Builders of assembly and packing lines need a four-axis SCARA robot arm that picks up parts of up to 10 kg, turns them, and sets or presses them into place. It stands on a bench in a dry hall at up to 40 °C, and two people lift it there.

The benches have four M8 holes on a 150 mm square. The grippers clamp on a round 20 mm shaft, and their own lines pass through its bore. Fifteen signal wires, a network line, two 6 mm air tubes and one 4 mm tube at 0.59 MPa must reach the moving arm from its foot. A separate cabinet holds the control and the 200 V servo drives. If the power fails, the load must keep its height. Service staff must reach the drives in the arm without undoing any of the arm's own lines.

| Target | Value |
|---|---|
| Yearly volume | 500 |
| Payload with gripper | 10 kg |
| Reach from the first axis | 700 mm |
| Nearest working radius | at most 220 mm |
| Swing of the first axis | at least 115° each way |
| Vertical stroke | 200 mm |
| Vertical speed, light gripper | at least 1 m/s |
| Downward press | 200 N |
| 10 kg through 90° at full reach | at most 0.8 s |
| Half turn of a 0.25 kg m² load | at most 0.7 s |
| Repeatability in the plane | ±0.03 mm |
| Bore for the gripper's lines | at least 12 mm |
| Mean input power | 200 W |
| Mass of the arm | at most 26 kg |
| Room on the bench, sockets included | 250 x 200 mm |
| Height above the bench, any pose | at most 650 mm |
| Protection | IP20 |

# The design

**What one fast swing asks**

The hardest move is 10 kg through 90° at full reach in 0.8 s. Half of it accelerates and half brakes, so the shoulder needs 4 x 1.57 / 0.8² = 9.8 rad/s². Payload and quill give 10.7 x 0.7² = 5.2 kg m², and I estimate 2.9 for the arm. That makes 8.1 x 9.8 = 79 N m at the shoulder. The elbow must hold the outer arm in line: (10.7 x 0.375 x 0.7 + 1.0) x 9.8 = 37 N m.

Weight tilts the joints. At full reach the shoulder carries about (10.7 x 0.7 + 9.8 x 0.5 + 4.8 x 0.16) x 9.81 = 129 N m and the elbow about 56 N m.

**Two links that fold over each other**

The reach is split into 325 and 375 mm. Working at 220 mm radius asks for 144° of elbow; I give it 150°, which brings the quill in to 187 mm. The outer arm therefore passes above the inner link.

**A shoulder held from both sides**

A plain cantilever on the gear's crossed roller bearing would carry this weight: it is rated for 258 N m of tilt. But the lift drive may pull 400 N at its peak, which makes 400 x 0.7 + 56 = 336 N m for a moment, and each 0.1 mrad of tilt moves the tool 0.07 mm vertically. I add a post behind the shoulder, with a bridge that holds a 6005 ball bearing 62 mm above the gear's bearing. If the pair took the whole moment, each would see 336 / 0.062 = 5.4 kN. The upper bearing helps only once its play is taken up, so how the two share that peak must be tested. The elbow has only its gear's bearing, which then takes 400 x 0.375 + 17 = 167 of 187 N m.

The price is swing, because the link would run into the post. A steel dog under the link meets a urethane pad at 132.5°, and the working range is 132° each way. Two dowels locate the post on the base, so that the bearing seat stands over the gear.

**Gears on the joints**

Both arm joints use strain wave gears with built-in bearings, sizes 25 and 20. The circular spline is the output, so they reduce 81:1 and 51:1. They allow 137 and 56 N m at peak, against 79 and 37 needed. Their rated 63 and 25 N m mean that such swings need pauses between them. The 750 W shoulder motor gives 2.39 x 81 = 194 N m before losses, so the gear sets the limit.

The elbow motor could sit in the base and drive through a long belt. It weighs 1.17 kg, and at 325 mm adds 0.12 kg m² to 8.1. Saving 1.5% does not justify a belt's stretch in the elbow drive, so the motor stands on the elbow.

**One shaft that lifts and turns**

A vertical slide carrying a rotary motor would lift that motor and its cables on every stroke. I use a hollow 20 mm ball screw spline instead, with a rotating screw nut and a rotating spline nut. Both motors stay still in the outer arm.

The lead is 20 mm. At 1 m/s the nut turns at 3,000 rpm and its motor, through a 36:54 belt, at 4,500 of its 6,500 rpm. Pressing 200 N takes 200 x 0.020 / 2π = 0.64 N m at the nut, or 0.42 at the motor, which is rated at 0.64.

A half turn of 0.25 kg m² in 0.7 s needs 25.6 x 0.25 = 6.4 N m. The roll drive peaks at 11 through 10:1. In one belt stage a 24-tooth pinion would need 240 teeth opposite, 229 mm across in an arm 128 mm wide. Two stages of 24:76 fit.

Both quill motors have brakes. With only the screw nut held, the load would turn the spline and screw itself down. It asks 0.22 N m of the lift motor's brake and 0.03 of the roll motor's; each holds 1.27.

**Lines over the top**

The wrapped bundle of twelve lines measures 22 x 28 mm. Motor shafts occupy both joint axes, so running it through the joints would need hollow gears and offset motors. It rises inside the post instead, arches over in a 42 mm conduit, and enters the outer arm near the elbow. Both ends swivel. Inside each end two ties lash the bundle to a bracket, so that no pull reaches the plugs.

**Five castings, small turned parts and one mould**

Base, post, cap, inner link and outer frame are sand cast in A356 and milled at their seats. Milling the base from solid would start with a 16 kg block (200 x 180 x 166 mm); five die casting tools are hard to justify at 500 a year. The inner link is 51 mm deep, open below, with a 6 mm roof and slanting ribs. Seats that must line up are cut in one set-up: in the outer frame, for instance, the quill's seat and the dowel holes for the upper nut's carrier.

The cover is the one large part that carries no load. It is injection moulded in PC-ABS, 3 mm thick; thermoforming would thin the sheet in the deep hollows round quill and user panel. Plates and lids are laser cut. Hubs and the journal are turned from C45, pulleys from toothed aluminium bar. Motors, gears, bearings, quill with nuts, belts and connectors are bought.

**Assembly and service**

The shoulder gear goes into the base, its motor comes up from below, and the link is bolted on with journal and bearing already in place. The post is then lowered over the bearing. The outer arm is built on the bench. Idler and motor plates slide in slots while a spring balance sets each belt's tension. With the elbow gear already on it, the outer arm is screwed to the inner link from below, and a lid closes the screws' recess.

For service, the arm is set straight, the quill's snap ring and upper collar are removed, and the quill is lowered by its full stroke, which takes it below the bench top, so the arm must point past the bench's edge or stand on a riser. Without that collar no stop keeps the quill from dropping out while the brakes are released, so it must then be held by hand. The cover then lifts about 20 mm and slides off along the conduit, with the arm's own lines connected. The gripper's lines, which pass through the quill, have to come out first.

**Check against the brief**

- Volume: the processes suit 500 a year.
- Payload 10 kg: met for weight and swings, with the load's centre on the quill's axis. Under the lift's peak force the margins are thin, so the bearings of shoulder and elbow and the post with its three bolts are to be tested.
- Reach 700 mm, inner radius 187 mm, swing 132° each way, stroke 200 mm: each met, but not in every combination. Near 120° of swing, an elbow folded toward the rear brings the outer arm's flank to about 100 mm from the shoulder axis, while the post reaches out to 132 mm. The control must bar those poses. At the bottom of the stroke the shaft ends 46 mm below the bench top, so the full stroke can be used only beyond the bench's edge or with the arm on a riser. The model has no riser, and one of 46 mm, with no room yet for a gripper under the shaft, would bring the height below from 568 to 614 of 650 mm. Which of the two suits is still to be asked of the buyer.
- Vertical speed: met, 1.15 m/s.
- Press 200 N: met; the drive is rated for 250 N.
- 90° swing in 0.8 s: met by calculation, 79 of 137 N m and 37 of 56. To be timed.
- Half turn in 0.7 s: met by calculation, 6.4 of 11 N m. The drive is rated for 5.8, so such turns need pauses too.
- Repeatability: to be tested. Encoders sit only on the motors, so gear and belt errors go unseen.
- Holding height without power: met once the two brakes have closed. How far the load sinks until then is to be tested.
- Mounting, gripper shaft and user lines: met. The shaft's bore is 14 mm.
- Mean power 200 W and the 40 °C hall: to be tested. I estimate 50 W of heat each in base and outer arm, and about 15 K of warming. The motors have no fans.
- Mass: about 23 of 26 kg by estimate, to be weighed with the harness before it counts as met. Two people lift some 12 kg each, with the unbraked links strapped together.
- Bench room: met, 227 x 180 mm with the power socket.
- Height: 568 mm with the arm nearly straight. The conduit arches higher as the arm folds, so this is to be tested.
- IP20: to be tested on the whole arm. Where the quill enters the cover, the 32 mm buffer on the screw nut leaves a ring gap of 6 mm in a 44 mm hole, under the 12.5 mm limit. The quill has no bellows.
- Service with the arm's own lines in place: to be tried on the first arm.

Weak spots remain. The shoulder and elbow stops hold the drives' peak torque (1.7 kN on a 17 x 40 mm abutment, or 2.5 MPa, and 0.41 kN on the elbow's steel core), but not a crash at full speed; the control must slow each axis first. If it fails to, the arm can break its stop and strike someone. It must therefore be released only for use behind an interlocked guard round all that arm and load could reach with the stops broken, and with a safety-rated control that holds it to the trade's usual 250 mm/s while anyone works inside. The builder of the line puts up the guard, as is usual in the trade, and the arm's manual forbids use without it. It must clear a full circle round the shoulder axis: 749 mm for the arm's tip (325 + 424), or 700 mm plus what gripper and load reach past the quill's axis, whichever is more. Its door triggers the cabinet's two-channel stop and stays locked until the arm stands still. The safe limit of 250 mm/s is still missed: the model has no control that keeps it. How the cabinet can watch the tool's speed safely, with a single encoder on each motor, has to be worked out before the arm is released. With 10 kg and the elbow square, the control must hold the shoulder to 300°/s, where the elbow already takes 51 N m. Shoulder and elbow have no brakes, and the roll axis has no hard stop. If the power fails, relays in the cabinet are to short the two arm motors' windings; how far the links then coast has to be worked out before release. The control must also keep the roll axis within 360° each way, or the gripper's lines wind up.

design.py (build123d, millimetres) builds the pieces and their assembly, and ends with product, the parts list, where each made piece names the folder of its shop programs. Its other words: bodies: what moves as one, the first standing still; joins: how the copies of a body hold; joints: a tree, each at 0 in the pose drawn; stops: copies that meet at the end of a range; couples: gears, screws, belts and cables; cables: drawn only; order: each copy with the way it comes from, and how far; show: about six seconds of the product at work; stands: false if it is held, hung or bolted down; mounted: what a wall, door or bench holds; carries: the load of its use; yearly: how many are made in a year; spec: the ratings, loads, sizes and flows of such a product; drives: what moves each axis; tools: tool points with their payload; unit: two parts of one bought reducer or screw. Part 1 of 4:

FILE: design.py
"""Four-axis SCARA arm: 700 mm reach, 10 kg payload, 200 mm stroke."""

import math
from collections import namedtuple
from functools import cache
from itertools import accumulate

from build123d import *


Holes = namedtuple("Holes", "spots out d depth thread", defaults=[0])  # thread: depth tapped
Bore = namedtuple("Bore", "spot out d depth lead", defaults=[0])  # lead: chamfer at the mouth
Pass = namedtuple("Pass", "start end z d")  # a pad levelled by one run of an end mill
Motor = namedtuple("Motor", "size length pilot circle screw flange shaft reach key")
Gear = namedtuple("Gear", "outside pilot length ring ring_circle inner_circle screw wave wave_t hub_circle hub_pilot hub_d hub_flange hub_length")
Pulley = namedtuple("Pulley", "teeth bottom top")

UP, DOWN, BACK, FORE, ASIDE = (0, 0, 1), (0, 0, -1), (1, 0, 0), (-1, 0, 0), (0, 1, 0)
FROM_BELOW = (Align.CENTER, Align.CENTER, Align.MIN)
FROM_ABOVE = (Align.CENTER, Align.CENTER, Align.MAX)
PITCH = {3: 0.5, 4: 0.7, 5: 0.8, 6: 1, 8: 1.25, 10: 1, 12: 1, 16: 1, 32: 1.5, 36: 1.5}
CLEAR = {3: 3.4, 4: 4.5, 5: 5.5, 6: 6.6, 8: 9}
FIT = 0.03  # a pilot is this much under its bore
STOCK = 2  # left on the castings for machining
DOWEL_TIGHT, DOWEL_FREE, DOWEL_SUNK = 3.98, 4.02, 7
CORD, GLAND_DEPTH, GLAND_WIDTH = 1.5, 1.15, 2.1  # every O-ring is squeezed by 23% and fills 73% of its gland


def circle(d, count, z, x=0, start=0):
    """Spots on a bolt circle."""
    turns = [math.radians(start + 360 * k / count) for k in range(count)]
    return [(x + d / 2 * math.cos(a), d / 2 * math.sin(a), z) for a in turns]


def pairs(spots, z):
    """Spots on both sides of the middle plane."""
    return [(x, s * y, z) for x, y in spots for s in (1, -1)]


def gland(spot, out, pilot):
    """A step at the mouth of a seat, for the O-ring round its pilot."""
    return Bore(spot, out, pilot + 2 * GLAND_WIDTH, GLAND_DEPTH)


def slope(degrees):
    return math.tan(math.radians(degrees))


def at_stop(degrees, x, y):
    """A spot of the inner link when J1 has turned so far."""
    return tuple(Vector(x, y).rotate(Axis.Z, degrees))[:2]


# Axes. The shoulder stands at x = 0 and the arm reaches toward -x; heights count from the table.
INNER, OUTER, STROKE = 325, 375, 200
ELBOW_POSE = 14
J1_RANGE, J2_RANGE, J4_RANGE = 132, 150, 360

# Bought drives
J1_MOTOR = Motor(80, 107, 70, 90, 6, 10, 19, 35, 6)  # 750 W
J2_MOTOR = Motor(60, 93, 50, 70, 5, 8, 14, 30, 5)  # 400 W
J3_MOTOR = Motor(60, 101, 50, 70, 5, 7, 11, 30, 4)  # 200 W with brake
J4_MOTOR = J3_MOTOR  # braked too, or the load would screw the quill down through the standing nut
SHAFT_TAP = {J1_MOTOR: (6, 14), J2_MOTOR: (5, 13)}  # thread and its depth in the shaft's end, for the screw that draws the hub home
SHAFT_SHOULDER = (14, 5.5)  # diameter and height; a quill motor's pulley stops on it
ENCODER_L, BRAKE_L, PLUG_Y, PLUG_OUT, PLUG_L, KEY_L = 22, 27, 11, 9, 14, 20
KEY_DEPTH = {4: (2.5, 1.8), 5: (3, 2.3), 6: (3.5, 2.8)}  # DIN 6885: in the shaft, in the hub
KEY_PLAY = 0.04  # a hub's keyway is D10 (0.03 to 0.078 over) and its key h9 (0 to 0.03 under), as in DIN 6885
J1_GEAR = Gear(110, 85, 37, 22, 102, 77, 4, 61, 10, 35, 28, 30, 44, 30)  # size 25 strain wave gear
J2_GEAR = Gear(90, 70, 33.5, 19, 84, 62, 3, 49, 8, 28, 22, 24, 34, 26)  # size 20 strain wave gear
RING_SCREWS, OUTPUT_SCREWS, WAVE_SUNK, HUB_FLANGE_T, HUB_SPIGOT, HUB_SET, HUB_RELIEF = 12, 16, 3, 8, 3, 20, 3
J1_RATIO, J2_RATIO, LEAD = 81, 51, 20  # the circular splines are the outputs, so 80:1 and 50:1 turn one more

# Base
BASE_FRONT, BASE_REAR, BASE_TOP, BASE_WALL = -66, 133, 159, 7
BASE_SIDE = [(BASE_FRONT, 34), (-27, 62), (30, 76), (BASE_REAR + 5, 54)]  # front corner, arc, crease, rear corner as cast
FOOT_HALF, FOOT_EDGE, FOOT_SLOPE = 90, 10, 19
DECK_R, DECK_TOP, DECK_BLEND, POST_FOOT = 69, 166, 2, 161
CEILING, J1_MOTOR_Z, J1_GEAR_Z = 148, 144, 162
BOLT_SQUARE, FRONT_BOLT_X = 150, -33  # four M8 on a 150 mm square
FOOT_SPOTS = [(FRONT_BOLT_X, BOLT_SQUARE / 2), (FRONT_BOLT_X + BOLT_SQUARE, BOLT_SQUARE / 2)]
FOOT_HOLES = Holes(pairs(FOOT_SPOTS, 0), DOWN, CLEAR[8], 18)
FOOT_SEATS = Holes(pairs(FOOT_SPOTS, 19.5), UP, 18, 8)
FOOT_PINS = Holes(pairs([(105, 68)], 0), DOWN, 6, 20)  # for two locating pins
SHEET, FLOOR_RECESS = 2, 4.5
FLOOR_SIDE = [(-61, 30), (-40, 53), (-8, 76), (68, 77), (94, 58), (130, 52)]
FLOOR_HOLES = Holes(pairs([(-6, 69), (64, 70)], FLOOR_RECESS), DOWN, 4, 10, 7.5)
J1_MOTOR_HOLES = Holes(circle(J1_MOTOR.circle, 4, J1_MOTOR_Z, start=45), DOWN, 6, 14, 11.5)
J1_RING_HOLES = Holes(circle(J1_GEAR.ring_circle, RING_SCREWS, J1_GEAR_Z), UP, 4, 12, 9.5)
J1_GEAR_SEAT = Bore((0, 0, DECK_TOP), UP, J1_GEAR.outside, DECK_TOP - J1_GEAR_Z, 0.5)
J1_MOTOR_SEAT = Bore((0, 0, J1_GEAR_Z), UP, J1_MOTOR.pilot, J1_GEAR_Z - J1_MOTOR_Z)
J1_MOTOR_GLAND = gland((0, 0, J1_MOTOR_Z), DOWN, J1_MOTOR.pilot)
EARTH_BOSS_D, EARTH_HOLES = 14, Holes(pairs([(70, 38)], J1_MOTOR_Z), DOWN, 4, 12, 9.5)  # one for the rear plate's bond, one for the earth from the cabinet
DUCT_X, DUCT_SIZE, DUCT_CORNER = 115.5, (22, 32), 8  # cable way from the base up the post
TIE_PAD = (103, 25.5, 22, 14)  # middle, length and width; the bracket that holds the lines hangs under it
TIE_PAD_HOLES = Holes([(TIE_PAD[0] + dx, TIE_PAD[1], J1_MOTOR_Z) for dx in (-6, 6)], DOWN, 4, 11, 8.5)
POST_BOLTS = [(97.5, 0), (121, 23), (121, -23)]
POST_TAPS = Holes([(x, y, POST_FOOT) for x, y in POST_BOLTS], UP, 6, POST_FOOT - CEILING, POST_FOOT - CEILING)
BASE_DOWEL_HOLES = Holes(pairs([(125.5, 30)], POST_FOOT), UP, DOWEL_TIGHT, 8)  # two dowels set the post's bearing seat over the gear's
WINDOW_HALF, WINDOW_Z, REAR_HALF, REAR_Z = 36, (16, 140), 49, (9, 156)
REAR_HOLES = Holes([(BASE_REAR, s * y, z) for y, z in ((41, 24), (41, 87), (44.5, 151)) for s in (1, -1)], BACK, 4, 11, 8)  # all but the top ones

# J1 stops: a steel dog, sunk in the inner link, meets a buffer on one of two abutments of the base. Sizes are along and across the link as it stands at the stop.
STOP_ANGLE, BUFFER_T = J1_RANGE + 0.5, 3  # a buffer is flat after 2.1 degrees, and the link would meet the post only after 3.4
DOG_X, DOG_SIZE, DOG_BOTTOM, DOG_PLAY = -81.5, (22, 36, 14), 160.5, 0.6
ABUTMENT_X, ABUTMENT_T, ABUTMENT_FOOT = (-54, -94), 17, 159.5
ABUTMENT_Y = DOG_SIZE[1] / 2 + BUFFER_T
ABUTMENT_PASSES = [Pass(*[at_stop(s * STOP_ANGLE, x, s * (4 - ABUTMENT_Y)) for x in (ABUTMENT_X[1] - 4, DOG_X + DOG_SIZE[0] / 2 + 2.5)], ABUTMENT_FOOT, 8) for s in (1, -1)]

# Rear plate, as y and z
OUTLET_Z, OUTLET_THREAD, OUTLET_FLAT = 36, 32, 15  # the flat keeps the outlet from turning
REAR_AIR = [(9.5, 67, 6), (-9.5, 67, 6), (0, 85, 4)]  # with the tube's size
REAR_DSUB, REAR_RJ45, REAR_ENCODERS, EARTH_STUD = (27, 80), (-27, 80), (-29, 40), (29, 27)
BATTERY_Z, BATTERY_HATCH, BATTERY_LID, LID_SCREW_Y, LID_T = 122, (50, 23), (72, 30), 31.5, 1.5
CELL_D, CELL_L, HOLDER_L, HOLDER_FLOOR = 17, 33.5, 43, 1.5  # size 2/3 A
UNION_THREAD, UNION_TAIL = {6: 12, 4: 10}, 21
DSUB_PITCH, DSUB_CUT, DSUB_SHELL, DSUB_BACK = 33.3, (30.5, 12.3), (27.5, 10.7), 14  # D-sub shell size A, with the opening for mounting from outside
RJ45_PITCH, RJ45_CUT, RJ45_BACK = 27.5, (16, 14), 24
CLINCH_HOLE = {3: 4.2, 4: 5.4}
BOARD_T, STANDOFF_L = 1.6, 8
BATTERY_BOARD, BATTERY_BOARD_X = (40, 56), 78
BATTERY_BOARD_HOLES = [(x, y) for x in (-16, 16) for y in (-24, 24)]
BATTERY_PLUGS = {"cell": (6, 23), "spare": (-6, 23), "encoders": (0, -22)}

# Inner link
LINK_R, LINK_BOTTOM, LINK_CREASE, LINK_TOP = 61, 167, 193, 218
LINK_BEVEL, BEVEL_FROM, BEVEL_TO = 11, -97, -143
SHOULDER_BOSS_R, SHOULDER_BOSS_TOP = 59, 222
ELBOW_BOSS_R, ELBOW_BOSS_TOP = 54, 221
LINK_POCKET, LINK_RIBS, RIB_LEAN, RIB_T, LINK_SKIN = (-100, -266, 50), (-141, -183, -225), 12, 6, 6
J1_OUTPUT_Z, JOURNAL_Z = J1_GEAR_Z + J1_GEAR.length, 214
J2_GEAR_Z = 219
J2_OUTPUT_Z, J2_SCREW_Z, LINK_LID_Z, LINK_LID_D = J2_GEAR_Z - J2_GEAR.length, 175.5, 170.5, 96  # a lid closes the screws' recess
JOURNAL_PILOT, JOURNAL_FIT, JOURNAL_FLANGE, JOURNAL_FLANGE_T, JOURNAL_CIRCLE = 20, 0.01, 56, 6, 44
UPPER_BEARING, UPPER_BEARING_Z = (25, 32, 47, 12), 230  # 6005: bore, inner ring, outside, width
LINK_UNDER = [Bore((0, 0, LINK_BOTTOM), DOWN, J1_GEAR.outside + 1.6, 23), Bore((0, 0, LINK_BOTTOM + 23), DOWN, J1_GEAR.pilot, J1_OUTPUT_Z - LINK_BOTTOM - 23, 0.5),
              Bore((-INNER, 0, LINK_BOTTOM), DOWN, LINK_LID_D + 1, LINK_LID_Z - LINK_BOTTOM), Bore((-INNER, 0, LINK_LID_Z), DOWN, 76, J2_SCREW_Z - LINK_LID_Z)]
LINK_OVER = [Bore((0, 0, SHOULDER_BOSS_TOP), UP, 96, SHOULDER_BOSS_TOP - JOURNAL_Z), Bore((-INNER, 0, ELBOW_BOSS_TOP), UP, 99, 27),
             Bore((-INNER, 0, ELBOW_BOSS_TOP - 27), UP, J2_GEAR.pilot, ELBOW_BOSS_TOP - 27 - J2_OUTPUT_Z, 0.5)]
JOURNAL_SEAT = Bore((0, 0, J1_OUTPUT_Z), DOWN, JOURNAL_PILOT, JOURNAL_Z - J1_OUTPUT_Z)
JOURNAL_GLAND = gland((0, 0, JOURNAL_Z), UP, JOURNAL_PILOT)
J1_OUTPUT_HOLES = Holes(circle(J1_GEAR.inner_circle, OUTPUT_SCREWS, JOURNAL_Z), UP, CLEAR[4], JOURNAL_Z - J1_OUTPUT_Z)
J2_OUTPUT_HOLES = Holes(circle(J2_GEAR.inner_circle, OUTPUT_SCREWS, J2_SCREW_Z, -INNER), DOWN, CLEAR[3], J2_OUTPUT_Z - J2_SCREW_Z)
JOURNAL_HOLES = Holes(circle(JOURNAL_CIRCLE, 6, JOURNAL_Z), UP, 4, 10, 7.5)
LINK_LID_HOLES = Holes(circle(86, 4, LINK_LID_Z, -INNER, 45), DOWN, 3, 8, 6)
DOG_HOLE = Holes([(DOG_X, 0, DOG_BOTTOM + DOG_SIZE[2])], DOWN, 8, 20, 16.5)
ZERO_HOLES = [Holes([(LINK_R * x, LINK_R * y, 174)], (x, y, 0), 5, 5.6) for a in (48, -48) for x, y, _ in circle(2, 1, 0, start=a)]  # through the skirt; they take the pin of a zeroing gauge
ZERO_MARKS = [circle(2 * LINK_R + 1, 1, LINK_CREASE, -INNER, 180 + a)[0] for a in (26, -26)]  # two grooves at the link's tip
ELBOW_MARKS = [circle(2 * ELBOW_BOSS_R + 1, 1, LINK_TOP + 0.5, -INNER, a)[0] for a in (115, -115)]  # a notch on each side of the elbow's boss

# Post and cap: rows of height, front, rear, half width at the shoulder and at the rear
POST_TIP, POST_HALF, POST_WALL = 87, 44, 5
BRIDGE_SKIRT, BRIDGE_BOTTOM, BRIDGE_FLOOR, BEARING_BOSS_TOP, CAP_SEAM = 225, 231, 237, 245, 262
BRIDGE_ROWS = [(BRIDGE_BOTTOM, -59, 132.5, 59, 49), (247, -55.5, 132, 57.5, 48.5), (CAP_SEAM, -48, 130.5, 54, 47), (CAP_SEAM + STOCK, -46.7, 130.2, 53.4, 46.7)]
CAP_ROWS = [(CAP_SEAM - STOCK, -49.2, 131, 54.8, 47.6), BRIDGE_ROWS[2], (270, -38, 128, 49, 43), (277, -22, 124, 41, 38), (283, 3, 118, 30, 30), (288, 40, 109, 16, 19)]
CONDUIT_X, CAP_TOP, CAP_BOSS_R, CAP_BOSS_UNDER, CAP_WALL, CONDUIT_THREAD = 70, 297, 27, 283, 4.5, 36
CAP_SCREWS = [(-17, 39), (101, 37)]
CAP_SEAT_Z = 266
CAP_TAPS = Holes(pairs(CAP_SCREWS, CAP_SEAM), UP, 4, 12, 9.5)
CAP_HOLES = Holes(pairs(CAP_SCREWS, CAP_SEAM), DOWN, CLEAR[4], CAP_SEAT_Z - CAP_SEAM)
CAP_SEATS = Holes(pairs(CAP_SCREWS, 284), UP, 8, 284 - CAP_SEAT_Z)
CAP_THREAD = Holes([(CONDUIT_X, 0, CAP_TOP)], UP, CONDUIT_THREAD, 20, 20)
UPPER_SEAT = Bore((0, 0, BRIDGE_SKIRT + 1.5), DOWN, UPPER_BEARING[2] + 0.02, BEARING_BOSS_TOP - BRIDGE_SKIRT - 1.5, 1)  # the outer ring floats in it
JOURNAL_ROOM = Bore((0, 0, BRIDGE_SKIRT), DOWN, JOURNAL_FLANGE, 1.5)  # clears the heads of the journal's screws
POST_HOLES = Holes([(x, y, POST_FOOT) for x, y in POST_BOLTS], DOWN, CLEAR[6], BRIDGE_BOTTOM - POST_FOOT)
POST_DOWEL_HOLES = Holes(BASE_DOWEL_HOLES.spots, DOWN, DOWEL_FREE, 7)
POST_SEATS = Holes([(x, y, CAP_SEAM) for x, y in POST_BOLTS], UP, 11, CAP_SEAM - BRIDGE_BOTTOM)

# Outer arm, about the elbow
ARM_FRONT, ARM_REAR, ARM_HALF, ARM_WIDEST, ARM_SIDE_R = -424, 52, 64, -130, 2000
ARM_BOTTOM, ARM_FLOOR, ARM_WALL, SEAM, PAD_TOP, LIP_INSET = 231, 236, 6.5, 282, 286, 4
NOSE, TAIL = (22, 0.9), (68, 0.55)  # length and fullness of the two ends
ARM_STATIONS = (-340, -170, -92)
ARM_CREASE = [(ARM_FRONT, 267), (-340, 261), (-170, 258), (-92, 235)]  # x, height
ARM_KEEL = [(ARM_FRONT, 10), (-340, 14), (-170, 17), (-92, 5)]  # x, how far the bottom is drawn in
NECK_R, NECK_BOTTOM = 47.5, 216
CHIN_STEP, CHIN_BOTTOM = 223, 214
CHIN_ROWS = [(CHIN_STEP, -370, 14, 68), (227, -367.5, 19, 70), (ARM_BOTTOM + 1, -360, 34, 72)]  # height, middle, length between centres, width
BUMPER_D, BUMPER_Z = 30, (208, 221)
BUMPER_CORE, BUMPER_SPIGOT = 24, (16, 4)  # the steel under the urethane; its spigot takes the blow off the screw
COVER_WALL, WELL_FLOOR = 3, 2.5
COVER_ROWS = [  # front and its height, rear and its height, inset of the side, length and fullness of the nose
    (ARM_FRONT, SEAM, ARM_REAR, SEAM, 0, *NOSE), (-423, 300, 50.6, 302, 0.7, 23, 0.9), (-420, 316, 48.8, 320, 1.6, 26, 0.86),
    (-412, 328, 47, 334, 2.6, 32, 0.8), (-387, 348, 44, 355, 4.2, 46, 0.74), (-352, 369, 40, 377, 6.5, 62, 0.7),
    (-317, 384, 36.5, 393, 9, 72, 0.68), (-272, 398, 31.5, 407, 12.5, 68, 0.7), (-237, 409, 23, 418, 19, 50, 0.74), (-210, 417.5, 6, 425, 30, 22, 0.85)]
TURRET_TOP, TURRET_FRONT, TURRET_REAR, TURRET_HALF, TURRET_DRAFT, TURRET_BLEND = 377, -412, -343, 30, 2.5, 4
CUP_FLOOR, CUP_RIM = 343, 2.3  # keeps fingers from the belts
WELL_FRONT, WELL_REAR, WELL_HALF, SWIVEL_X = -205, -17, 27.5, -27  # the rear is the centre of the round end

# Quill and its drives
QUILL_D, QUILL_BORE, QUILL_END, QUILL_TOP = 20, 14, 154, 556  # the tool's face: 20 h7 with a bore of 14
COLLAR_D, COLLAR_H, LOWER_COLLAR_Z, CUSHION_D, CUSHION_BORE, CUSHION_T = 40, 11, 182, 32, 21, 3
SNAP_RING, SNAP_RECESS = (19.2, 22.7, 1.2), (24.5, 3)  # groove, outside and thickness of the ring SW 20 that the upper collar lies against, and the room for it
DIMPLE_D, DIMPLE_Z = 4, 12  # for the tool's set screw
OVERRUN = 2  # from the end of the stroke to the buffer
CLAMP_X, CLAMP_SEAT_Y, SLIT = 15.5, 5, 1.5  # one screw squeezes each collar shut
NUT_D, NUT_FLANGE, NUT_FLANGE_T, NUT_CIRCLE = 48, 64, 6, 56  # both rotary nuts
SPLINE_BOTTOM, SPLINE_SEAT_Z, SPLINE_TOP, SPLINE_D, SPLINE_CIRCLE = 203, 241, 262, 36, 30
SCREW_BOTTOM, CARRIER_TOP, SCREW_TOP, SCREW_D, SCREW_CIRCLE = 290, 310, 335, 39.5, 31
BELT_PITCH, PITCH_LINE, BELT_T = 3, 0.38, 1.3
GROOVE_DEPTH, GROOVE_CROWN, GROOVE_SHIFT, GROOVE_MOUTH = 1.14, 0.85, 0.61, 0.25  # 3GT: depth, radius of the crown, offset of the flanks' centres, radius at the mouth
IDLER_X, J4_X, J3_X = -156, -79, -225.2  # for belts of 591, 312 and 435 mm
J4_MOTOR_PULLEY, IDLER_WHEEL = Pulley(24, 240, 251), Pulley(76, 240, 251)  # first stage of J4
IDLER_PINION, SPLINE_PULLEY = Pulley(24, 252.5, 269.5), Pulley(76, 252.5, 269.5)  # second stage of J4, 10:1 in all
J3_MOTOR_PULLEY, NUT_PULLEY = Pulley(36, 273, 284), Pulley(54, 273, 284)  # 1.5:1
PULLEY_BORE, PULLEY_HUB_L, FLANGE_T, FLANGE_RIM, PRESS = 11, 11, 1.5, 2.5, 0.04
PULLEY_HUB, FLANGE_BORE = {24: 19, 36: 25}, {24: 19.5, 36: 27}  # by the number of teeth
SPLINE_WEB, NUT_WEB_Z, NUT_HUB, NUT_HUB_L = 4, 280.5, 46, 9
J2_MOTOR_Z, J4_PAD, IDLER_PAD = 238, 264, 272
PLATE_T, PLATE_HALF, PLATE_SCREWS, TAKE_UP = 5, 52, (19, 46), 4  # the motor plates slide to tension the belts
EYE_D, IDLER_EYE_Y = 5, 35  # a spring balance hooks into two eyes of each plate, and of the idler
IDLER_BEARING, IDLER_BEARING_Z = (12, 17.1, 28, 8), (274, 296)  # 6001
IDLER_HALF, IDLER_SCREW_X, IDLER_WING, KEEPER_Y = 19, 11, 6, 17.5
IDLER_THREAD, IDLER_NUT, IDLER_NUT_Z = (10, 0.75), (16, 5), IDLER_WHEEL.bottom + 4  # the nut clamps wheel, pinion and inner rings, so that the key's play is no backlash
IDLER_TOP = IDLER_BEARING_Z[1] + IDLER_BEARING[3]
CARRIER_T, CARRIER_BOSS = 6, 68
CARRIER_SCREWS, CARRIER_DOWELS = [(-411, 25), (-336, 43)], [(-328, 43)]
PILLARS, PILLAR_L = [(-38, 35), (-188, 35)], 120  # they carry the user panel
PLATE_SPOTS = {x: [(x + s * dx, PLATE_SCREWS[1]) for s in (1, -1)] for x, dx in ((J4_X, PLATE_SCREWS[0]), (IDLER_X, IDLER_SCREW_X), (J3_X, PLATE_SCREWS[0]))}
J4_PLATE_HOLES = Holes(pairs(PLATE_SPOTS[J4_X], J4_PAD), UP, 4, 12, 9)
IDLER_HOLES = Holes(pairs(PLATE_SPOTS[IDLER_X], IDLER_PAD), UP, 4, 13.5, 11)
J3_PLATE_HOLES = Holes(pairs(PLATE_SPOTS[J3_X], PAD_TOP), UP, 4, 12, 9)
CARRIER_HOLES = Holes(pairs(CARRIER_SCREWS, PAD_TOP), UP, 4, 11, 8)
PILLAR_HOLES = Holes(pairs(PILLARS, PAD_TOP), UP, 4, 12, 9.5)
FRAME_DOWEL_HOLES = Holes(pairs(CARRIER_DOWELS, PAD_TOP), UP, DOWEL_TIGHT, 8)
J2_MOTOR_HOLES = Holes(circle(J2_MOTOR.circle, 4, J2_MOTOR_Z, start=45), UP, 5, 12, 9.5)
J2_RING_HOLES = Holes(circle(J2_GEAR.ring_circle, RING_SCREWS, J2_GEAR_Z), DOWN, 3, 10, 7.5)
SPLINE_RING_HOLES = Holes(circle(NUT_CIRCLE, 6, SPLINE_SEAT_Z, -OUTER), UP, 4, 10, 7.5)
BUMPER_SEAT = Bore((IDLER_X, 0, BUMPER_Z[1]), DOWN, BUMPER_SPIGOT[0], BUMPER_SPIGOT[1] + 0.5, 0.5)
BUMPER_HOLE = Holes([(IDLER_X, 0, BUMPER_Z[1] + BUMPER_SEAT.depth)], DOWN, 8, 11, 11)
J2_GEAR_SEAT = Bore((0, 0, NECK_BOTTOM), DOWN, J2_GEAR.outside, J2_GEAR_Z - NECK_BOTTOM, 0.5)
J2_MOTOR_SEAT = Bore((0, 0, J2_GEAR_Z), DOWN, J2_MOTOR.pilot, J2_MOTOR_Z - J2_GEAR_Z)
J2_MOTOR_GLAND = gland((0, 0, J2_MOTOR_Z), UP, J2_MOTOR.pilot)
SPLINE_SEAT = Bore((-OUTER, 0, CHIN_BOTTOM), DOWN, NUT_D, SPLINE_SEAT_Z - CHIN_BOTTOM)
FRAME_RECESSES = [Bore((0, 0, 250), UP, 84, 250 - J2_MOTOR_Z), Bore((-OUTER, 0, PAD_TOP), UP, 79, PAD_TOP - 250), Bore((-OUTER, 0, 250), UP, NUT_FLANGE + 3, 250 - SPLINE_SEAT_Z)]
PAD_PASSES = [Pass((spots[0][0] + 3, s * 43.5), (spots[1][0] - 3, s * 43.5), z, 20) for spots, z in ((PLATE_SPOTS[J4_X], J4_PAD),) for s in (1, -1)]
PAD_PASSES += [Pass((spots[0][0] + 3, s * 46.5), (spots[1][0] - 3, s * 46.5), z, 14) for spots, z in ((PLATE_SPOTS[IDLER_X], IDLER_PAD),) for s in (1, -1)]

# User panel
PANEL_Z, PANEL_T = PAD_TOP + PILLAR_L, 3  # it takes the pull of the conduit
PANEL_TOP = PANEL_Z + PANEL_T
PANEL_SIDE = [(-207, 23), (-196, 31), (-193, 40), (-32, 40), (12, 20)]
LAMP_X, BUTTON_AT, PANEL_RJ45_X, PANEL_DSUB_X = -86, (-110, 4), -163, -182
PANEL_AIR = [(-132, 11, 6), (-143, -10, 6), (-123, -12, 4)]
COVER_SCREWS, WELL_WINDOW, TAB_W = [(-97, 19), (-198.5, 15)], (-191, 21.5), 13
COVER_SHOULDER, COVER_HEAD, COVER_THREAD_L, COVER_HOLE = 7, 10, 6, 7.5  # the screws' shoulders seat on the panel, so that no plastic lies in the clamp
PASSAGE_HALF = WELL_HALF - 1.2  # behind the tabs the well is open: with the arm straight and the quill down, less its upper collar, the cover lifts 20 and slides off along the conduit
SEAT_D, SEAT_H, SEAT_CIRCLE, SEAT_ANGLE = 58, 8, 50, 65
BRAKE_BOARD, BRAKE_BOARD_AT = (72, 22), (-99, -29)
BRAKE_BOARD_HOLES = [(-32, -5), (32, -5)]
BRAKE_PLUGS = {"supply": (23, 6), "lamp": (12, 6), "button": (3, 6), "J3 brake": (-6, 6), "J4 brake": (-15, 6)}

# Conduit
CONDUIT_D, CONDUIT_BORE, SOCKET_D, SOCKET_L = 42, 30, 46, 24
SWIVEL_Z, ELBOW_R, ELBOW_ANGLE, ELBOW_LEG = 429, 26, 45, 28
LANE, TRUNK_BEND = 6.3, 29.5  # from line to line in the bundle, and the radius of its middle

# Strain relief: at each end of the conduit the bundle is wrapped, and two ties lash it to the notched finger of a bracket
GRIP_SIZE, GRIP_CORNER = (21.6, 27.9, 22), 4.5  # over the wrap
TIE_W, TIE_T, TIE_PITCH, TIE_HEAD = 4.8, 1.3, 11, (6, 5)
BRACKET_T, BRACKET_BEND, FINGER = 1.5, 1.5, (26, 13)  # thickness, inside radius, and the finger's width and its reach past the grip's middle
BASE_KNEE_Z, BASE_GRIP_LEAN, BASE_GRIP_AWAY = 143, 45, 29  # under the duct the bundle leans forward, past the cell
ARM_GRIP_DROP, ARM_FOOT = 14, (32, 28)  # from the seat to the middle of the grip; the foot's length and its outer edge


def level(z):
    return Plane.XY.offset(z)


def rod(d, z0, z1, x=0, y=0, mode=Mode.ADD):
    with Locations((x, y, z0)):
        Cylinder(d / 2, z1 - z0, align=FROM_BELOW, mode=mode)


def turned(*profile):
    """Revolves an outline of (diameter, z) about the z axis."""
    with BuildSketch(Plane.XZ) as section:
        Polygon(*[(d / 2, z) for d, z in profile], align=None)
    revolve(section.sketch, Axis.Z)


def cut(*features):
    """Takes holes, bores and milled pads out of the piece that is being built."""
    for f in features:
        if isinstance(f, Holes):
            with Locations(*[Plane(spot, z_dir=f.out) for spot in f.spots]):
                if f.thread:
                    Cylinder(f.d / 2, f.thread, align=FROM_ABOVE, mode=Mode.SUBTRACT)
                if f.depth > f.thread:
                    Cylinder((f.d - PITCH[f.d] if f.thread else f.d) / 2, f.depth, align=FROM_ABOVE, mode=Mode.SUBTRACT)
        elif isinstance(f, Bore):
            with Locations(Plane(f.spot, z_dir=f.out)):
                Cylinder(f.d / 2, f.depth, align=FROM_ABOVE, mode=Mode.SUBTRACT)
                if f.lead:
                    Cone(f.d / 2, f.d / 2 + f.lead, f.lead, align=FROM_ABOVE, mode=Mode.SUBTRACT)
        else:
            with BuildSketch(level(f.z)) as run:
                with Locations((Vector(f.start) + Vector(f.end)) / 2):
                    SlotCenterToCenter(math.dist(f.start, f.end), f.d, rotation=math.degrees(math.atan2(f.end[1] - f.start[1], f.end[0] - f.start[0])))
            extrude(run.sketch, amount=30, mode=Mode.SUBTRACT)


def face_off(z, keep):
    split(bisect_by=level(z), keep=keep)


def mirrored(side, corner):
    """A rounded outline from the corners of its one side."""
    with BuildSketch() as plan:
        Polygon(*[(x, -y) for x, y in side], *side[::-1], align=None)
        fillet(plan.vertices(), corner)
    return plan.sketch


def drafted(plan, z0, z1, degrees):
    """A solid from plan(inset) at z0, drawn in by the draft toward z1."""
    return Solid.make_loft([plan(inset).face().outer_wire().moved(Location((0, 0, z))) for inset, z in ((0, z0), (abs(z1 - z0) * slope(degrees), z1))], ruled=True)


def footed(plan, z0, z1, degrees, radius):
    """A drafted boss with a fillet at its foot, on a thin plate that is sunk in the floor."""
    with BuildPart() as boss:
        add([drafted(plan, z0, z1, degrees), drafted(lambda inset: plan(-radius - 0.5), z0, z0 + math.copysign(1, z0 - z1), 0)])
        fillet(boss.faces().filter_by(Plane.XY).sort_by(Axis.Z)[1].inner_wires()[0].edges(), radius)
    return boss.part


def slot(x, y, length, width, turn=0):
    """A plan for drafted(): a slot between centres, or without length a circle."""
    def plan(inset):
        with BuildSketch() as sketch:
            with Locations((x, y)):
                SlotCenterToCenter(length, width - 2 * inset, rotation=turn) if length else Circle(width / 2 - inset)
        return sketch.sketch
    return plan


def rounded(corners, radius, less=0):
    """A plan for drafted(): a polygon, drawn in by less, with round corners."""
    def plan(inset):
        with BuildSketch() as sketch:
            Polygon(*corners, align=None)
            if inset + less:
                offset(amount=-inset - less, kind=Kind.INTERSECTION)
            fillet(sketch.vertices(), radius - inset)
        return sketch.sketch
    return plan


def box(x, y, length, width):
    return [(x + a * length / 2, y + b * width / 2) for a, b in ((-1, -1), (1, -1), (1, 1), (-1, 1))]


def blend(table):
    """A smooth curve through (x, value) pairs, level at each of them and beyond the ends."""
    def value(x):
        for (x0, a), (x1, b) in zip(table, table[1:]):
            if x <= x1:
                t = max(x - x0, 0) / (x1 - x0)
                return a + (b - a) * t * t * (3 - 2 * t)
        return table[-1][1]
    return value


def ring(front, rear, half, height, nose, tail, stations=()):
    """A closed outline, symmetric about y = 0. half and height are functions of x; nose and tail give each end's length and fullness."""
    node = lambda x: Vector(x, half(x), height(x))
    way = lambda x: (node(x + 1e-4) - node(x - 1e-4)) / 2e-4

    def end(tip_x, x, full):
        tip, side = Vector(tip_x, 0, height(tip_x)), node(x)
        corner = Vector(tip_x, side.Y + way(x).Y * (tip_x - x), tip.Z)
        return [tip, tip + (corner - tip) * full, side + way(x) * (tip_x - x) * full, side]

    xs = [front + nose[0], *stations, rear - tail[0]]
    sides = [[node(a), node(a) + way(a) * (b - a) / 3, node(b) - way(b) * (b - a) / 3, node(b)] for a, b in zip(xs, xs[1:])]
    left = [end(front, xs[0], nose[1]), *sides, end(rear, xs[-1], tail[1])[::-1]]
    right = [[Vector(p.X, -p.Y, p.Z) for p in curve[::-1]] for curve in left[::-1]]
    return Wire([Edge.make_bezier(*curve) for curve in left + right])


def even(rows, count):
    """Rows at even steps, on curves that pass through the given ones and never overshoot them."""
    steps = [math.dist(a[:5], b[:5]) ** 0.6 for a, b in zip(rows, rows[1:])]
    rates = [[(v - u) / h for u, v in zip(a, b)] for a, b, h in zip(rows, rows[1:], steps)]
    slopes = [rates[0], *([2 * p * q / (p + q) if p * q > 0 else 0 for p, q in zip(a, b)] for a, b in zip(rates, rates[1:])), rates[-1]]
    starts, out = [0, *accumulate(steps)], []
    for i in range(count):
        s = i * starts[-1] / (count - 1)
        k = max(j for j in range(len(steps)) if starts[j] <= s)
        t, h = (s - starts[k]) / steps[k], steps[k]
        out.append([(1 + 2 * t) * (1 - t) ** 2 * a + t * (1 - t) ** 2 * h * p + t * t * (3 - 2 * t) * b + t * t * (t - 1) * h * q
                    for a, b, p, q in zip(rows[k], rows[k + 1], slopes[k], slopes[k + 1])])
    return out


# Base


def base_plan(less, corner, rear_less=0):
    front, arc, crease, (rear, rear_half) = BASE_SIDE

    def plan(inset):
        with BuildSketch() as sketch:
            with BuildLine():
                ThreePointArc(*[(x, -y) for x, y in (front, arc, crease)])
                Polyline((crease[0], -crease[1]), (rear - rear_less, -rear_half), (rear - rear_less, rear_half), crease)
                ThreePointArc(crease, arc, front)
                Line(front, (BASE_FRONT, -front[1]))
            make_face()
            if less + inset:
                offset(amount=-less - inset, kind=Kind.INTERSECTION)
            fillet(sketch.vertices(), corner - inset)
        return sketch.sketch
    return plan


@cache
def base_skin():
    rear = BASE_SIDE[-1][0]
    with BuildPart() as skin:
        add(drafted(rounded(box((BASE_FRONT + rear) / 2, 0, rear - BASE_FRONT, 2 * FOOT_HALF), 6), -STOCK, 45, 1))
        with BuildSketch(Plane.YZ):
            Polygon((-FOOT_HALF, -STOCK), (FOOT_HALF, -STOCK), (FOOT_HALF, FOOT_EDGE), (0, FOOT_EDGE + FOOT_HALF * slope(FOOT_SLOPE)), (-FOOT_HALF, FOOT_EDGE), align=None)
        extrude(amount=rear + 10, both=True, mode=Mode.INTERSECT)
        add(drafted(base_plan(0, 9), -STOCK, BASE_TOP, 1))
        fillet(skin.edges().group_by(Axis.Z)[-1], 1)
        with BuildPart():
            add(drafted(base_plan(4.6, 5), BASE_TOP, DECK_TOP + STOCK, 3))
            add(footed(slot(0, 0, 0, 2 * DECK_R), BASE_TOP, DECK_TOP + STOCK, 3, DECK_BLEND), mode=Mode.INTERSECT)
        add(drafted(post_plan, BASE_TOP, POST_FOOT + STOCK, 3))
        for s in (1, -1):
            abutment = box(sum(ABUTMENT_X) / 2, -s * (ABUTMENT_Y + (ABUTMENT_T - STOCK) / 2), ABUTMENT_X[0] - ABUTMENT_X[1], ABUTMENT_T + STOCK)
            add(footed(rounded([at_stop(s * STOP_ANGLE, *corner) for corner in abutment], 3), BASE_TOP, DECK_TOP + STOCK, 3, 1.5))
    return skin.part


def motor_pad(inset):
    return rounded(box(0, 0, J1_MOTOR.size + 4, J1_MOTOR.size + 4), 17)(inset)


def ceiling_pads():
    return [*[slot(x, y, 0, EARTH_BOSS_D) for x, y, _ in EARTH_HOLES.spots], rounded(box(*TIE_PAD), 5)]


@cache
def base_room():
    with BuildPart() as room:
        add(drafted(base_plan(BASE_WALL, 9, 3), -STOCK, CEILING, 1.1))
        fillet(room.edges().group_by(Axis.Z)[-1], 4)
        add(footed(motor_pad, CEILING, J1_MOTOR_Z - STOCK, 3, 2), mode=Mode.SUBTRACT)
        add([footed(pad, CEILING, J1_MOTOR_Z - STOCK, 3, 2) for pad in ceiling_pads()], mode=Mode.SUBTRACT)
        add(drafted(slot(0, 0, 0, J1_MOTOR.pilot - 2 * STOCK), J1_MOTOR_Z - STOCK, DECK_TOP + STOCK, 2))
    return room.part


def duct_plan(less=0):
    return rounded(box(DUCT_X, 0, *DUCT_SIZE), DUCT_CORNER - less, less)


def rear_window():
    with BuildSketch(Plane.YZ.offset(BASE_REAR)) as window:
        with Locations((0, sum(WINDOW_Z) / 2)):
            RectangleRounded(2 * WINDOW_HALF, WINDOW_Z[1] - WINDOW_Z[0], 8)
    return window.sketch


def make_base():
    with BuildPart() as base:
        add(base_skin())
        add(base_room(), mode=Mode.SUBTRACT)
        face_off(0, Keep.TOP)
        face_off(DECK_TOP, Keep.BOTTOM)
        split(bisect_by=Plane.YZ.offset(BASE_REAR), keep=Keep.BOTTOM)
        extrude(level(POST_FOOT) * post_plan(-0.5), amount=STOCK, dir=UP, mode=Mode.SUBTRACT)
        for pad in (motor_pad, *ceiling_pads()):
            extrude(level(J1_MOTOR_Z) * pad(-0.5), amount=STOCK, dir=DOWN, mode=Mode.SUBTRACT)
        extrude(mirrored(FLOOR_SIDE, 8), amount=FLOOR_RECESS, dir=UP, mode=Mode.SUBTRACT)
        extrude(level(POST_FOOT) * duct_plan()(0), amount=POST_FOOT - J1_MOTOR_Z + 2, dir=DOWN, mode=Mode.SUBTRACT)
        extrude(rear_window(), amount=-11, mode=Mode.SUBTRACT)
        cut(J1_GEAR_SEAT, J1_MOTOR_SEAT, J1_MOTOR_GLAND, *ABUTMENT_PASSES, EARTH_HOLES, TIE_PAD_HOLES, FOOT_HOLES, FOOT_SEATS, FOOT_PINS, FLOOR_HOLES, J1_MOTOR_HOLES, J1_RING_HOLES, POST_TAPS, BASE_DOWEL_HOLES, REAR_HOLES)
    return base.part


def make_bottom_plate():
    with BuildPart() as plate:
        with BuildSketch():
            add(mirrored(FLOOR_SIDE, 8))
            offset(amount=-0.5)
            with Locations(*[spot[:2] for spot in FLOOR_HOLES.spots]):
                Circle(CLEAR[4] / 2, mode=Mode.SUBTRACT)
            with Locations(*[(BATTERY_BOARD_X + x, y) for x, y in BATTERY_BOARD_HOLES]):
                Circle(CLINCH_HOLE[3] / 2, mode=Mode.SUBTRACT)
        extrude(amount=SHEET)
    return plate.part


def socket_cut(size, pitch, turn=0):
    """The opening and the two screw holes of a socket; where only a thin web would part them, they run together."""
    with BuildSketch() as opening:
        RectangleRounded(*size, 1.5)
        with GridLocations(pitch, 0, 2, 1):
            Circle(CLEAR[3] / 2)
        if pitch - size[0] - CLEAR[3] < 2 * SHEET:
            Rectangle(pitch, CLEAR[3])
    return opening.sketch.rotate(Axis.Z, turn)


def outlet_cut(play):
    with BuildSketch() as opening:
        Circle(OUTLET_THREAD / 2 + play)
        with Locations((0, OUTLET_FLAT + play)):
            Rectangle(OUTLET_THREAD, 2, align=(Align.CENTER, Align.MIN), mode=Mode.SUBTRACT)
    return opening.sketch


def make_rear_plate():
    """Flat: x is the robot's y, y its z, and the outside is up."""
    with BuildPart() as plate:
        with BuildSketch():
            with Locations((0, sum(REAR_Z) / 2)):
                RectangleRounded(2 * REAR_HALF, REAR_Z[1] - REAR_Z[0], 4)
            with Locations((0, BATTERY_Z)):
                RectangleRounded(*BATTERY_HATCH, 2, mode=Mode.SUBTRACT)
            for spots, opening in (([REAR_DSUB, REAR_ENCODERS], socket_cut(DSUB_CUT, DSUB_PITCH, 90)), ([REAR_RJ45], socket_cut(RJ45_CUT, RJ45_PITCH, 90)), ([(0, OUTLET_Z)], outlet_cut(0.2))):
                with Locations(*spots):
                    add(opening, mode=Mode.SUBTRACT)
            for y, z, d in [(*EARTH_STUD, 4), *[(y, z, UNION_THREAD[tube] + 0.4) for y, z, tube in REAR_AIR],
                            *[(y, z, CLEAR[4]) for _, y, z in REAR_HOLES.spots], *[(s * LID_SCREW_Y, BATTERY_Z, CLINCH_HOLE[3]) for s in (1, -1)]]:
                with Locations((y, z)):
                    Circle(d / 2, mode=Mode.SUBTRACT)
        extrude(amount=SHEET)
    return plate.part


def make_battery_lid():
    with BuildPart() as lid:
        with BuildSketch():
            RectangleRounded(*BATTERY_LID, 4)
            with GridLocations(2 * LID_SCREW_Y, 0, 2, 1):
                Circle(CLEAR[3] / 2, mode=Mode.SUBTRACT)
        extrude(amount=LID_T)
    return lid.part


def board(size, holes):
    with BuildPart() as bare:
        with BuildSketch():
            Rectangle(*size)
            with Locations(*holes):
                Circle(1.6, mode=Mode.SUBTRACT)
        extrude(amount=BOARD_T)
    return bare.part


def make_battery_board():
    return board(BATTERY_BOARD, BATTERY_BOARD_HOLES)


def make_brake_board():
    return board(BRAKE_BOARD, BRAKE_BOARD_HOLES)


# Post and cap


def cap_ring(z, front, rear, half, rear_half, wall=0):
    above = max(z - CAP_SEAM, 0)
    front, rear, half, rear_half = front + wall, rear - wall, half - wall, rear_half - wall
    width = lambda x: half + (rear_half - half) * ((x - front - half) / (rear - front - half)) ** 2
    return ring(front, rear, width, lambda x: z, (half, 0.555), (9 + above * 0.6, 1 - above * 0.015))


def post_plan(inset):
    """The post's section: its two flanks clear the inner link at the ends of its swing."""
    rear = BRIDGE_ROWS[0][2] - 0.5
    with BuildSketch() as plan:
        Polygon((POST_TIP, 0), (rear, -POST_HALF), (rear, POST_HALF), align=None)
        if inset:
            offset(amount=-inset, kind=Kind.INTERSECTION)
        fillet(plan.vertices().group_by(Axis.X)[0], 8 - inset)
        fillet(plan.vertices().group_by(Axis.X)[-1], 3.5 - inset)
    return plan.sketch


def cap_bosses(width, z0, z1):
    """Round the cap's screws, each tied to the wall."""
    bosses = []
    for x, y, _ in CAP_TAPS.spots:
        out = Vector(min(x, 0), y).normalized()
        bosses.append(drafted(slot(x + 7 * out.X, y + 7 * out.Y, 14, width, math.degrees(math.atan2(out.Y, out.X))), z0, z1, 2))
    return bosses


@cache
def post_skin():
    with BuildPart() as skin:
        add(Solid.make_loft([cap_ring(*row) for row in BRIDGE_ROWS]))
        add(drafted(post_plan, BRIDGE_BOTTOM, POST_FOOT - STOCK, 1))
        add(drafted(slot(0, 0, 0, 2 * SHOULDER_BOSS_R - 1.5), BRIDGE_BOTTOM, BRIDGE_SKIRT, 3))
    return skin.part


@cache
def post_room():
    top = BRIDGE_ROWS[-1]
    with BuildPart() as room:
        add(Solid.make_loft([cap_ring(BRIDGE_FLOOR, *top[1:], POST_WALL + 0.8), cap_ring(*top, POST_WALL)], ruled=True))
        fillet(room.edges().group_by(Axis.Z)[0], 3)
        add(footed(slot(0, 0, 0, UPPER_BEARING[2] + 15), BRIDGE_FLOOR, BEARING_BOSS_TOP, 3, 2.5), mode=Mode.SUBTRACT)
        add(cap_bosses(12, BRIDGE_FLOOR, top[0]), mode=Mode.SUBTRACT)
        add(drafted(slot(0, 0, 0, UPPER_BEARING[2] - 2 * STOCK), BEARING_BOSS_TOP, BRIDGE_SKIRT, 2))
        add(drafted(duct_plan(), BRIDGE_FLOOR + 4, POST_FOOT - STOCK, 0.5))
    return room.part


def make_post():
    with BuildPart() as post:
        add(post_skin())
        add(post_room(), mode=Mode.SUBTRACT)
        face_off(POST_FOOT, Keep.TOP)
        face_off(CAP_SEAM, Keep.BOTTOM)
        cut(JOURNAL_ROOM, UPPER_SEAT, POST_HOLES, POST_DOWEL_HOLES, POST_SEATS, CAP_TAPS)
    return post.part


@cache
def cap_skin():
    with BuildPart() as skin:
        add(Solid.make_loft([cap_ring(*row) for row in even(CAP_ROWS, 11)]))
        with BuildSketch(Plane.XZ.shift_origin((CONDUIT_X, 0, 0))) as boss:
            with BuildLine():
                neck = Line((CAP_BOSS_R - 0.2, CAP_TOP + STOCK), (CAP_BOSS_R + 0.8, CAP_ROWS[-1][0] + 2))
                flare = TangentArc(neck @ 1, (CAP_BOSS_R + 10.5, CAP_ROWS[3][0] - 1), tangent=neck % 1)
                Polyline(flare @ 1, (0, CAP_ROWS[3][0] - 1), (0, CAP_TOP + STOCK), neck @ 0)
            make_face()
        revolve(boss.sketch, Axis((CONDUIT_X, 0, 0), UP))
    return skin.part


@cache
def cap_room():
    rows = [(z - CAP_WALL * k / 5, front + CAP_WALL * (1 - k / 8), rear - CAP_WALL * (1 - k / 8), half - CAP_WALL * (1 - k / 8), rear_half - CAP_WALL * (1 - k / 8))
            for k, (z, front, rear, half, rear_half) in enumerate(CAP_ROWS)]
    with BuildPart() as room:
        add(Solid.make_loft([cap_ring(*row) for row in even(rows, 9)]))
        add(cap_bosses(16, CAP_TOP, CAP_SEAM - STOCK), mode=Mode.SUBTRACT)
        add(drafted(slot(CONDUIT_X, 0, 0, CONDUIT_THREAD - 6), CAP_BOSS_UNDER - 6, CAP_TOP + STOCK, 2))
    return room.part


def make_cap():
    with BuildPart() as cap:
        add(cap_skin())
        add(cap_room(), mode=Mode.SUBTRACT)
        face_off(CAP_SEAM, Keep.TOP)
        face_off(CAP_TOP, Keep.BOTTOM)
        cut(CAP_HOLES, CAP_SEATS, CAP_THREAD)
    return cap.part


def journal_profile():
    """Outside of the journal from its lower end up, as (diameter, z) above the link."""
    seat, width, z = UPPER_BEARING[0] + 0.01, UPPER_BEARING[3], UPPER_BEARING_Z - JOURNAL_Z
    pilot, groove = JOURNAL_PILOT - JOURNAL_FIT, 23.9  # DIN 471 for 25 mm
    return [(pilot - 1, -5), (pilot, -4.5), (pilot, 0), (JOURNAL_FLANGE, 0), (JOURNAL_FLANGE, JOURNAL_FLANGE_T), (31, JOURNAL_FLANGE_T), (31, z), (seat, z),
            (seat, z + width - 0.2), (groove, z + width - 0.2), (groove, z + width + 1.3), (seat, z + width + 1.3), (seat, z + width + 3), (seat - 1, z + width + 3.5)]


JOURNAL_FLANGE_HOLES = Holes(circle(JOURNAL_CIRCLE, 6, JOURNAL_FLANGE_T), UP, CLEAR[4], JOURNAL_FLANGE_T)


def make_journal():
    outside = journal_profile()
    with BuildPart() as journal:
        turned((0, outside[0][1]), *outside, (0, outside[-1][1]))
        cut(JOURNAL_FLANGE_HOLES)
    return journal.part


# Inner link


@cache
def link_skin():
    plan, drop = slot(-INNER / 2, 0, INNER, 2 * LINK_R), LINK_CREASE - LINK_BOTTOM
    straight, bevelled = LINK_R - drop * slope(1.5), LINK_R - drop * slope(LINK_BEVEL)
    with BuildPart() as flank:  # the shoulder end keeps its full width down to the bottom
        add(drafted(plan, LINK_CREASE, LINK_BOTTOM - STOCK, 1.5))
        split(bisect_by=Plane.YZ.offset(-INNER / 2), keep=Keep.TOP)
        for s in (1, -1):
            a, b, c = Vector(BEVEL_TO, s * LINK_R, LINK_CREASE), Vector(BEVEL_FROM, s * straight, LINK_BOTTOM), Vector(BEVEL_TO, s * bevelled, LINK_BOTTOM)
            split(bisect_by=Plane(a, z_dir=(b - a).cross(c - a) * s), keep=Keep.BOTTOM)
    with BuildPart() as skin:
        add(drafted(plan, LINK_CREASE, LINK_TOP, 1.5))
        fillet(skin.edges().group_by(Axis.Z)[-1], 1)
        add(drafted(plan, LINK_CREASE, LINK_BOTTOM - STOCK, LINK_BEVEL))
        add(flank.part)
        for x, r, top in ((0, SHOULDER_BOSS_R, SHOULDER_BOSS_TOP), (-INNER, ELBOW_BOSS_R, ELBOW_BOSS_TOP)):
            add(drafted(slot(x, 0, 0, 2 * r), LINK_TOP, top, 6))
        fillet(skin.faces().filter_by(Plane.XY).sort_by(Axis.Z)[-3].inner_wires().sort_by(Axis.X)[0].edges(), 2)
        with Locations(*ZERO_MARKS):
            Cone(1.3, 2.1, LINK_TOP - LINK_CREASE, align=FROM_BELOW, mode=Mode.SUBTRACT)
        with Locations(*ELBOW_MARKS):
            Cone(1.7, 2.1, ELBOW_BOSS_TOP - LINK_TOP, align=FROM_BELOW, mode=Mode.SUBTRACT)
    return skin.part

@cache
def link_pockets():
    """Four pockets from below, between ribs that zigzag."""
    first, last, half = LINK_POCKET
    walls = [(first + RIB_T / 2, 0), *[(x, RIB_LEAN * (-1) ** k) for k, x in enumerate(LINK_RIBS)], (last - RIB_T / 2, 0)]
    half += RIB_T / 2
    with BuildPart() as pockets:
        for (a, lean_a), (b, lean_b) in zip(walls, walls[1:]):
            add(drafted(rounded([(b - lean_b, -half), (a - lean_a, -half), (a + lean_a, half), (b + lean_b, half)], 6, RIB_T / 2), LINK_BOTTOM - STOCK, LINK_TOP - LINK_SKIN, 1.5))
        fillet(pockets.edges().group_by(Axis.Z)[-1], 3.5)
    return pockets.part


def dog_slot():
    """At its floor. Its two ends take the dog's blow, and its round corners lie beside the dog."""
    return level(DOG_HOLE.spots[0][2]) * rounded(box(DOG_X, 0, DOG_SIZE[0] + 7, DOG_SIZE[1] + DOG_PLAY), 3.5)(0)


def make_inner_link():
    with BuildPart() as link:
        add(link_skin())
        add(link_pockets(), mode=Mode.SUBTRACT)
        face_off(LINK_BOTTOM, Keep.TOP)
        extrude(dog_slot(), amount=DOG_SIZE[2], dir=DOWN, mode=Mode.SUBTRACT)
        cut(*LINK_UNDER, *LINK_OVER, JOURNAL_SEAT, JOURNAL_GLAND, J1_OUTPUT_HOLES, J2_OUTPUT_HOLES, JOURNAL_HOLES, LINK_LID_HOLES, DOG_HOLE, *ZERO_HOLES)
    return link.part


def stop_holes(length):
    """Seat and clearance hole of a stop's M8 screw, whose head is sunk in the underside."""
    return Holes([(0, 0, 0)], DOWN, 14, 8), Holes([(0, 0, 0)], DOWN, CLEAR[8], length)


def make_j1_stop():
    with BuildPart() as dog:
        Box(*DOG_SIZE, align=FROM_BELOW)
        cut(*stop_holes(DOG_SIZE[2]))
    return dog.part


def make_link_lid():
    with BuildPart() as lid:
        with BuildSketch():
            Circle(LINK_LID_D / 2)
            with Locations(*[(x + INNER, y) for x, y, _ in LINK_LID_HOLES.spots]):
                Circle(CLEAR[3] / 2, mode=Mode.SUBTRACT)
        extrude(amount=LID_T)
    return lid.part


def keyway(bore, key, z0, z1):
    with Locations((0, 0, z0)):
        Box(bore / 2 + KEY_DEPTH[key][1], key + KEY_PLAY, z1 - z0, align=(Align.MIN, Align.CENTER, Align.MIN), mode=Mode.SUBTRACT)


def hub_profile(gear):
    """Outside of a wave generator's hub from the motor's end on; z = 0 is the face under the wave generator."""
    pilot = gear.hub_pilot - FIT
    return [(gear.hub_d - 1, -gear.hub_length), (gear.hub_d, 0.5 - gear.hub_length), (gear.hub_d, -HUB_FLANGE_T), (gear.hub_flange, -HUB_FLANGE_T), (gear.hub_flange, 0),
            (pilot, 0), (pilot, HUB_SPIGOT - 0.4), (pilot - 0.8, HUB_SPIGOT)]


def hub_bore(gear, motor, gear_away):
    """Inside of the hub from the motor's end on. It bottoms on the shaft's end, which sets the wave generator's depth; the keyway runs out into a relief there."""
    floor, low = motor.reach - gear_away - wave_z(gear), -gear.hub_length
    relief, clear = math.ceil(2 * math.hypot(motor.shaft / 2 + KEY_DEPTH[motor.key][1], motor.key / 2) + 0.5), CLEAR[SHAFT_TAP[motor][0]]
    return [(motor.shaft + 1, low), (motor.shaft, low + 0.5), (motor.shaft, floor - HUB_RELIEF), (relief, floor - HUB_RELIEF), (relief, floor), (clear, floor), (clear, HUB_SPIGOT)]


def hub_holes(gear, motor):
    wall = (gear.hub_d - motor.shaft) / 2 + 1
    return [Holes(circle(gear.hub_circle, 4, 0, start=45), UP, gear.screw, HUB_FLANGE_T, HUB_FLANGE_T), Holes([(0, gear.hub_d / 2, -HUB_SET)], (0, 1, 0), 4, wall, wall)]


J1_HUB, J2_HUB = (J1_GEAR, J1_MOTOR, J1_GEAR_Z - J1_MOTOR_Z), (J2_GEAR, J2_MOTOR, J2_MOTOR_Z - J2_GEAR_Z)  # gear, motor, and the way from flange to flange


def wave_hub(gear, motor, gear_away):
    inside = hub_bore(gear, motor, gear_away)
    with BuildPart() as hub:
        turned(*hub_profile(gear), *inside[::-1])
        keyway(motor.shaft, motor.key, -gear.hub_length, inside[2][1])
        cut(*hub_holes(gear, motor))
    return hub.part


def make_j1_hub():
    return wave_hub(*J1_HUB)


def make_j2_hub():
    return wave_hub(*J2_HUB)


# Outer arm


def arm_half(x):
    return ARM_HALF - (x - ARM_WIDEST) ** 2 / (2 * ARM_SIDE_R)


def arm_ring(inset, height, keel=lambda x: 0):
    """The outer arm's plan at height(x), drawn in by inset(x) and by keel(x)."""
    front, rear = ARM_FRONT + inset(ARM_FRONT) + keel(ARM_FRONT), ARM_REAR - inset(ARM_REAR) - 0.6 * keel(ARM_REAR)
    ends = (NOSE[0] - 0.6 * inset(ARM_FRONT), NOSE[1]), (TAIL[0] - inset(ARM_REAR) - keel(ARM_REAR), TAIL[1])
    return ring(front, rear, lambda x: arm_half(x) - inset(x) - keel(x), height, *ends, ARM_STATIONS)


def flat_ring(inset, z):
    return arm_ring(lambda x: inset, lambda x: z)


@cache
def frame_skin():
    crease = blend(ARM_CREASE)
    with BuildPart() as skin:
        add(Solid.make_loft([arm_ring(lambda x: 0, lambda x: ARM_BOTTOM, blend(ARM_KEEL)), arm_ring(lambda x: (SEAM - crease(x)) * slope(2), crease), flat_ring(0, SEAM)], ruled=True))
        add(drafted(slot(0, 0, 0, 2 * NECK_R + 1), ARM_BOTTOM + 1, NECK_BOTTOM - STOCK, 1.5))
        for z, x, length, width in CHIN_ROWS:
            with BuildSketch(level(z)):
                with Locations((x, 0)):
                    SlotCenterToCenter(length, width)
        loft()
        with Locations((-OUTER + 1, 0, CHIN_BOTTOM)):
            Cone(29.5, 33, CHIN_STEP - CHIN_BOTTOM, align=FROM_BELOW)
        add(drafted(slot(IDLER_X, 0, 0, BUMPER_D + 1), ARM_BOTTOM, BUMPER_Z[1] - STOCK, 3))
    return skin.part


@cache
def frame_room():
    crease, keel, top = blend(ARM_CREASE), blend(ARM_KEEL), PAD_TOP + STOCK
    knee = lambda x: max(ARM_FLOOR + 5 + (crease(x) - ARM_CREASE[-1][1]) * 0.85, ARM_FLOOR + 5)
    with BuildPart() as room:
        add(Solid.make_loft([arm_ring(lambda x: ARM_WALL - 2.5, lambda x: ARM_FLOOR, lambda x: 2 + 0.9 * keel(x)),
                             arm_ring(lambda x: ARM_WALL + (top - knee(x)) * slope(1.5), knee), flat_ring(ARM_WALL, top)], ruled=True))
        fillet(room.faces().sort_by(Axis.Z)[0].edges(), 3)
        posts = [(spot, z) for x, z in ((J4_X, J4_PAD), (IDLER_X, IDLER_PAD), (J3_X, PAD_TOP)) for spot in PLATE_SPOTS[x]]
        posts += [(spot, PAD_TOP) for spot in (*PILLARS, CARRIER_SCREWS[1], *CARRIER_DOWELS)]
        for (x, y), z in posts:  # each is tied to the wall
            for s in (1, -1):
                add(drafted(slot(x, s * (y + 15), 30, 12.5, 90), ARM_FLOOR, z + STOCK, 1.2), mode=Mode.SUBTRACT)
        for x, y, _ in pairs(CARRIER_SCREWS[:1], 0):
            add(drafted(slot(x - 7, y * 1.28, 20, 12.5, math.copysign(45, -y)), ARM_FLOOR, top, 1.2), mode=Mode.SUBTRACT)
        add(drafted(slot(0, 0, 0, 82), ARM_FLOOR, J2_MOTOR_Z + STOCK, 3), mode=Mode.SUBTRACT)
        add(drafted(slot(-OUTER, 0, 0, 84), ARM_FLOOR, SPLINE_SEAT_Z + STOCK, 3), mode=Mode.SUBTRACT)
        add(drafted(slot(0, 0, 0, J2_MOTOR.pilot - 2 * STOCK), J2_MOTOR_Z + STOCK, NECK_BOTTOM - STOCK, 2))
        add(drafted(slot(-OUTER, 0, 0, NUT_D - 2 * STOCK), SPLINE_SEAT_Z + STOCK, CHIN_BOTTOM, 2))
    return room.part


def make_outer_frame():
    with BuildPart() as frame:
        add(frame_skin())
        extrude(Face(flat_ring(LIP_INSET, SEAM)), amount=PAD_TOP - SEAM, dir=UP)
        add(frame_room(), mode=Mode.SUBTRACT)
        rod(2 * NECK_R + 4, NECK_BOTTOM - STOCK, NECK_BOTTOM, mode=Mode.SUBTRACT)
        rod(BUMPER_D + 4, BUMPER_Z[1] - STOCK, BUMPER_Z[1], IDLER_X, mode=Mode.SUBTRACT)
        cut(*FRAME_RECESSES, *PAD_PASSES, J2_GEAR_SEAT, J2_MOTOR_SEAT, J2_MOTOR_GLAND, SPLINE_SEAT, BUMPER_SEAT)
        cut(J4_PLATE_HOLES, IDLER_HOLES, J3_PLATE_HOLES, CARRIER_HOLES, PILLAR_HOLES, FRAME_DOWEL_HOLES, J2_MOTOR_HOLES, J2_RING_HOLES, SPLINE_RING_HOLES, BUMPER_HOLE)
    return frame.part


BUMPER_H = BUMPER_Z[1] - BUMPER_Z[0]


def j2_stop_profile():
    """Outside of the elbow's stop from its lower end up."""
    spigot, top = BUMPER_SPIGOT[0] - FIT, BUMPER_H + BUMPER_SPIGOT[1]
    return [(BUMPER_CORE - 1, 0), (BUMPER_CORE, 0.5), (BUMPER_CORE, BUMPER_H), (spigot, BUMPER_H), (spigot, top - 0.5), (spigot - 1, top)]
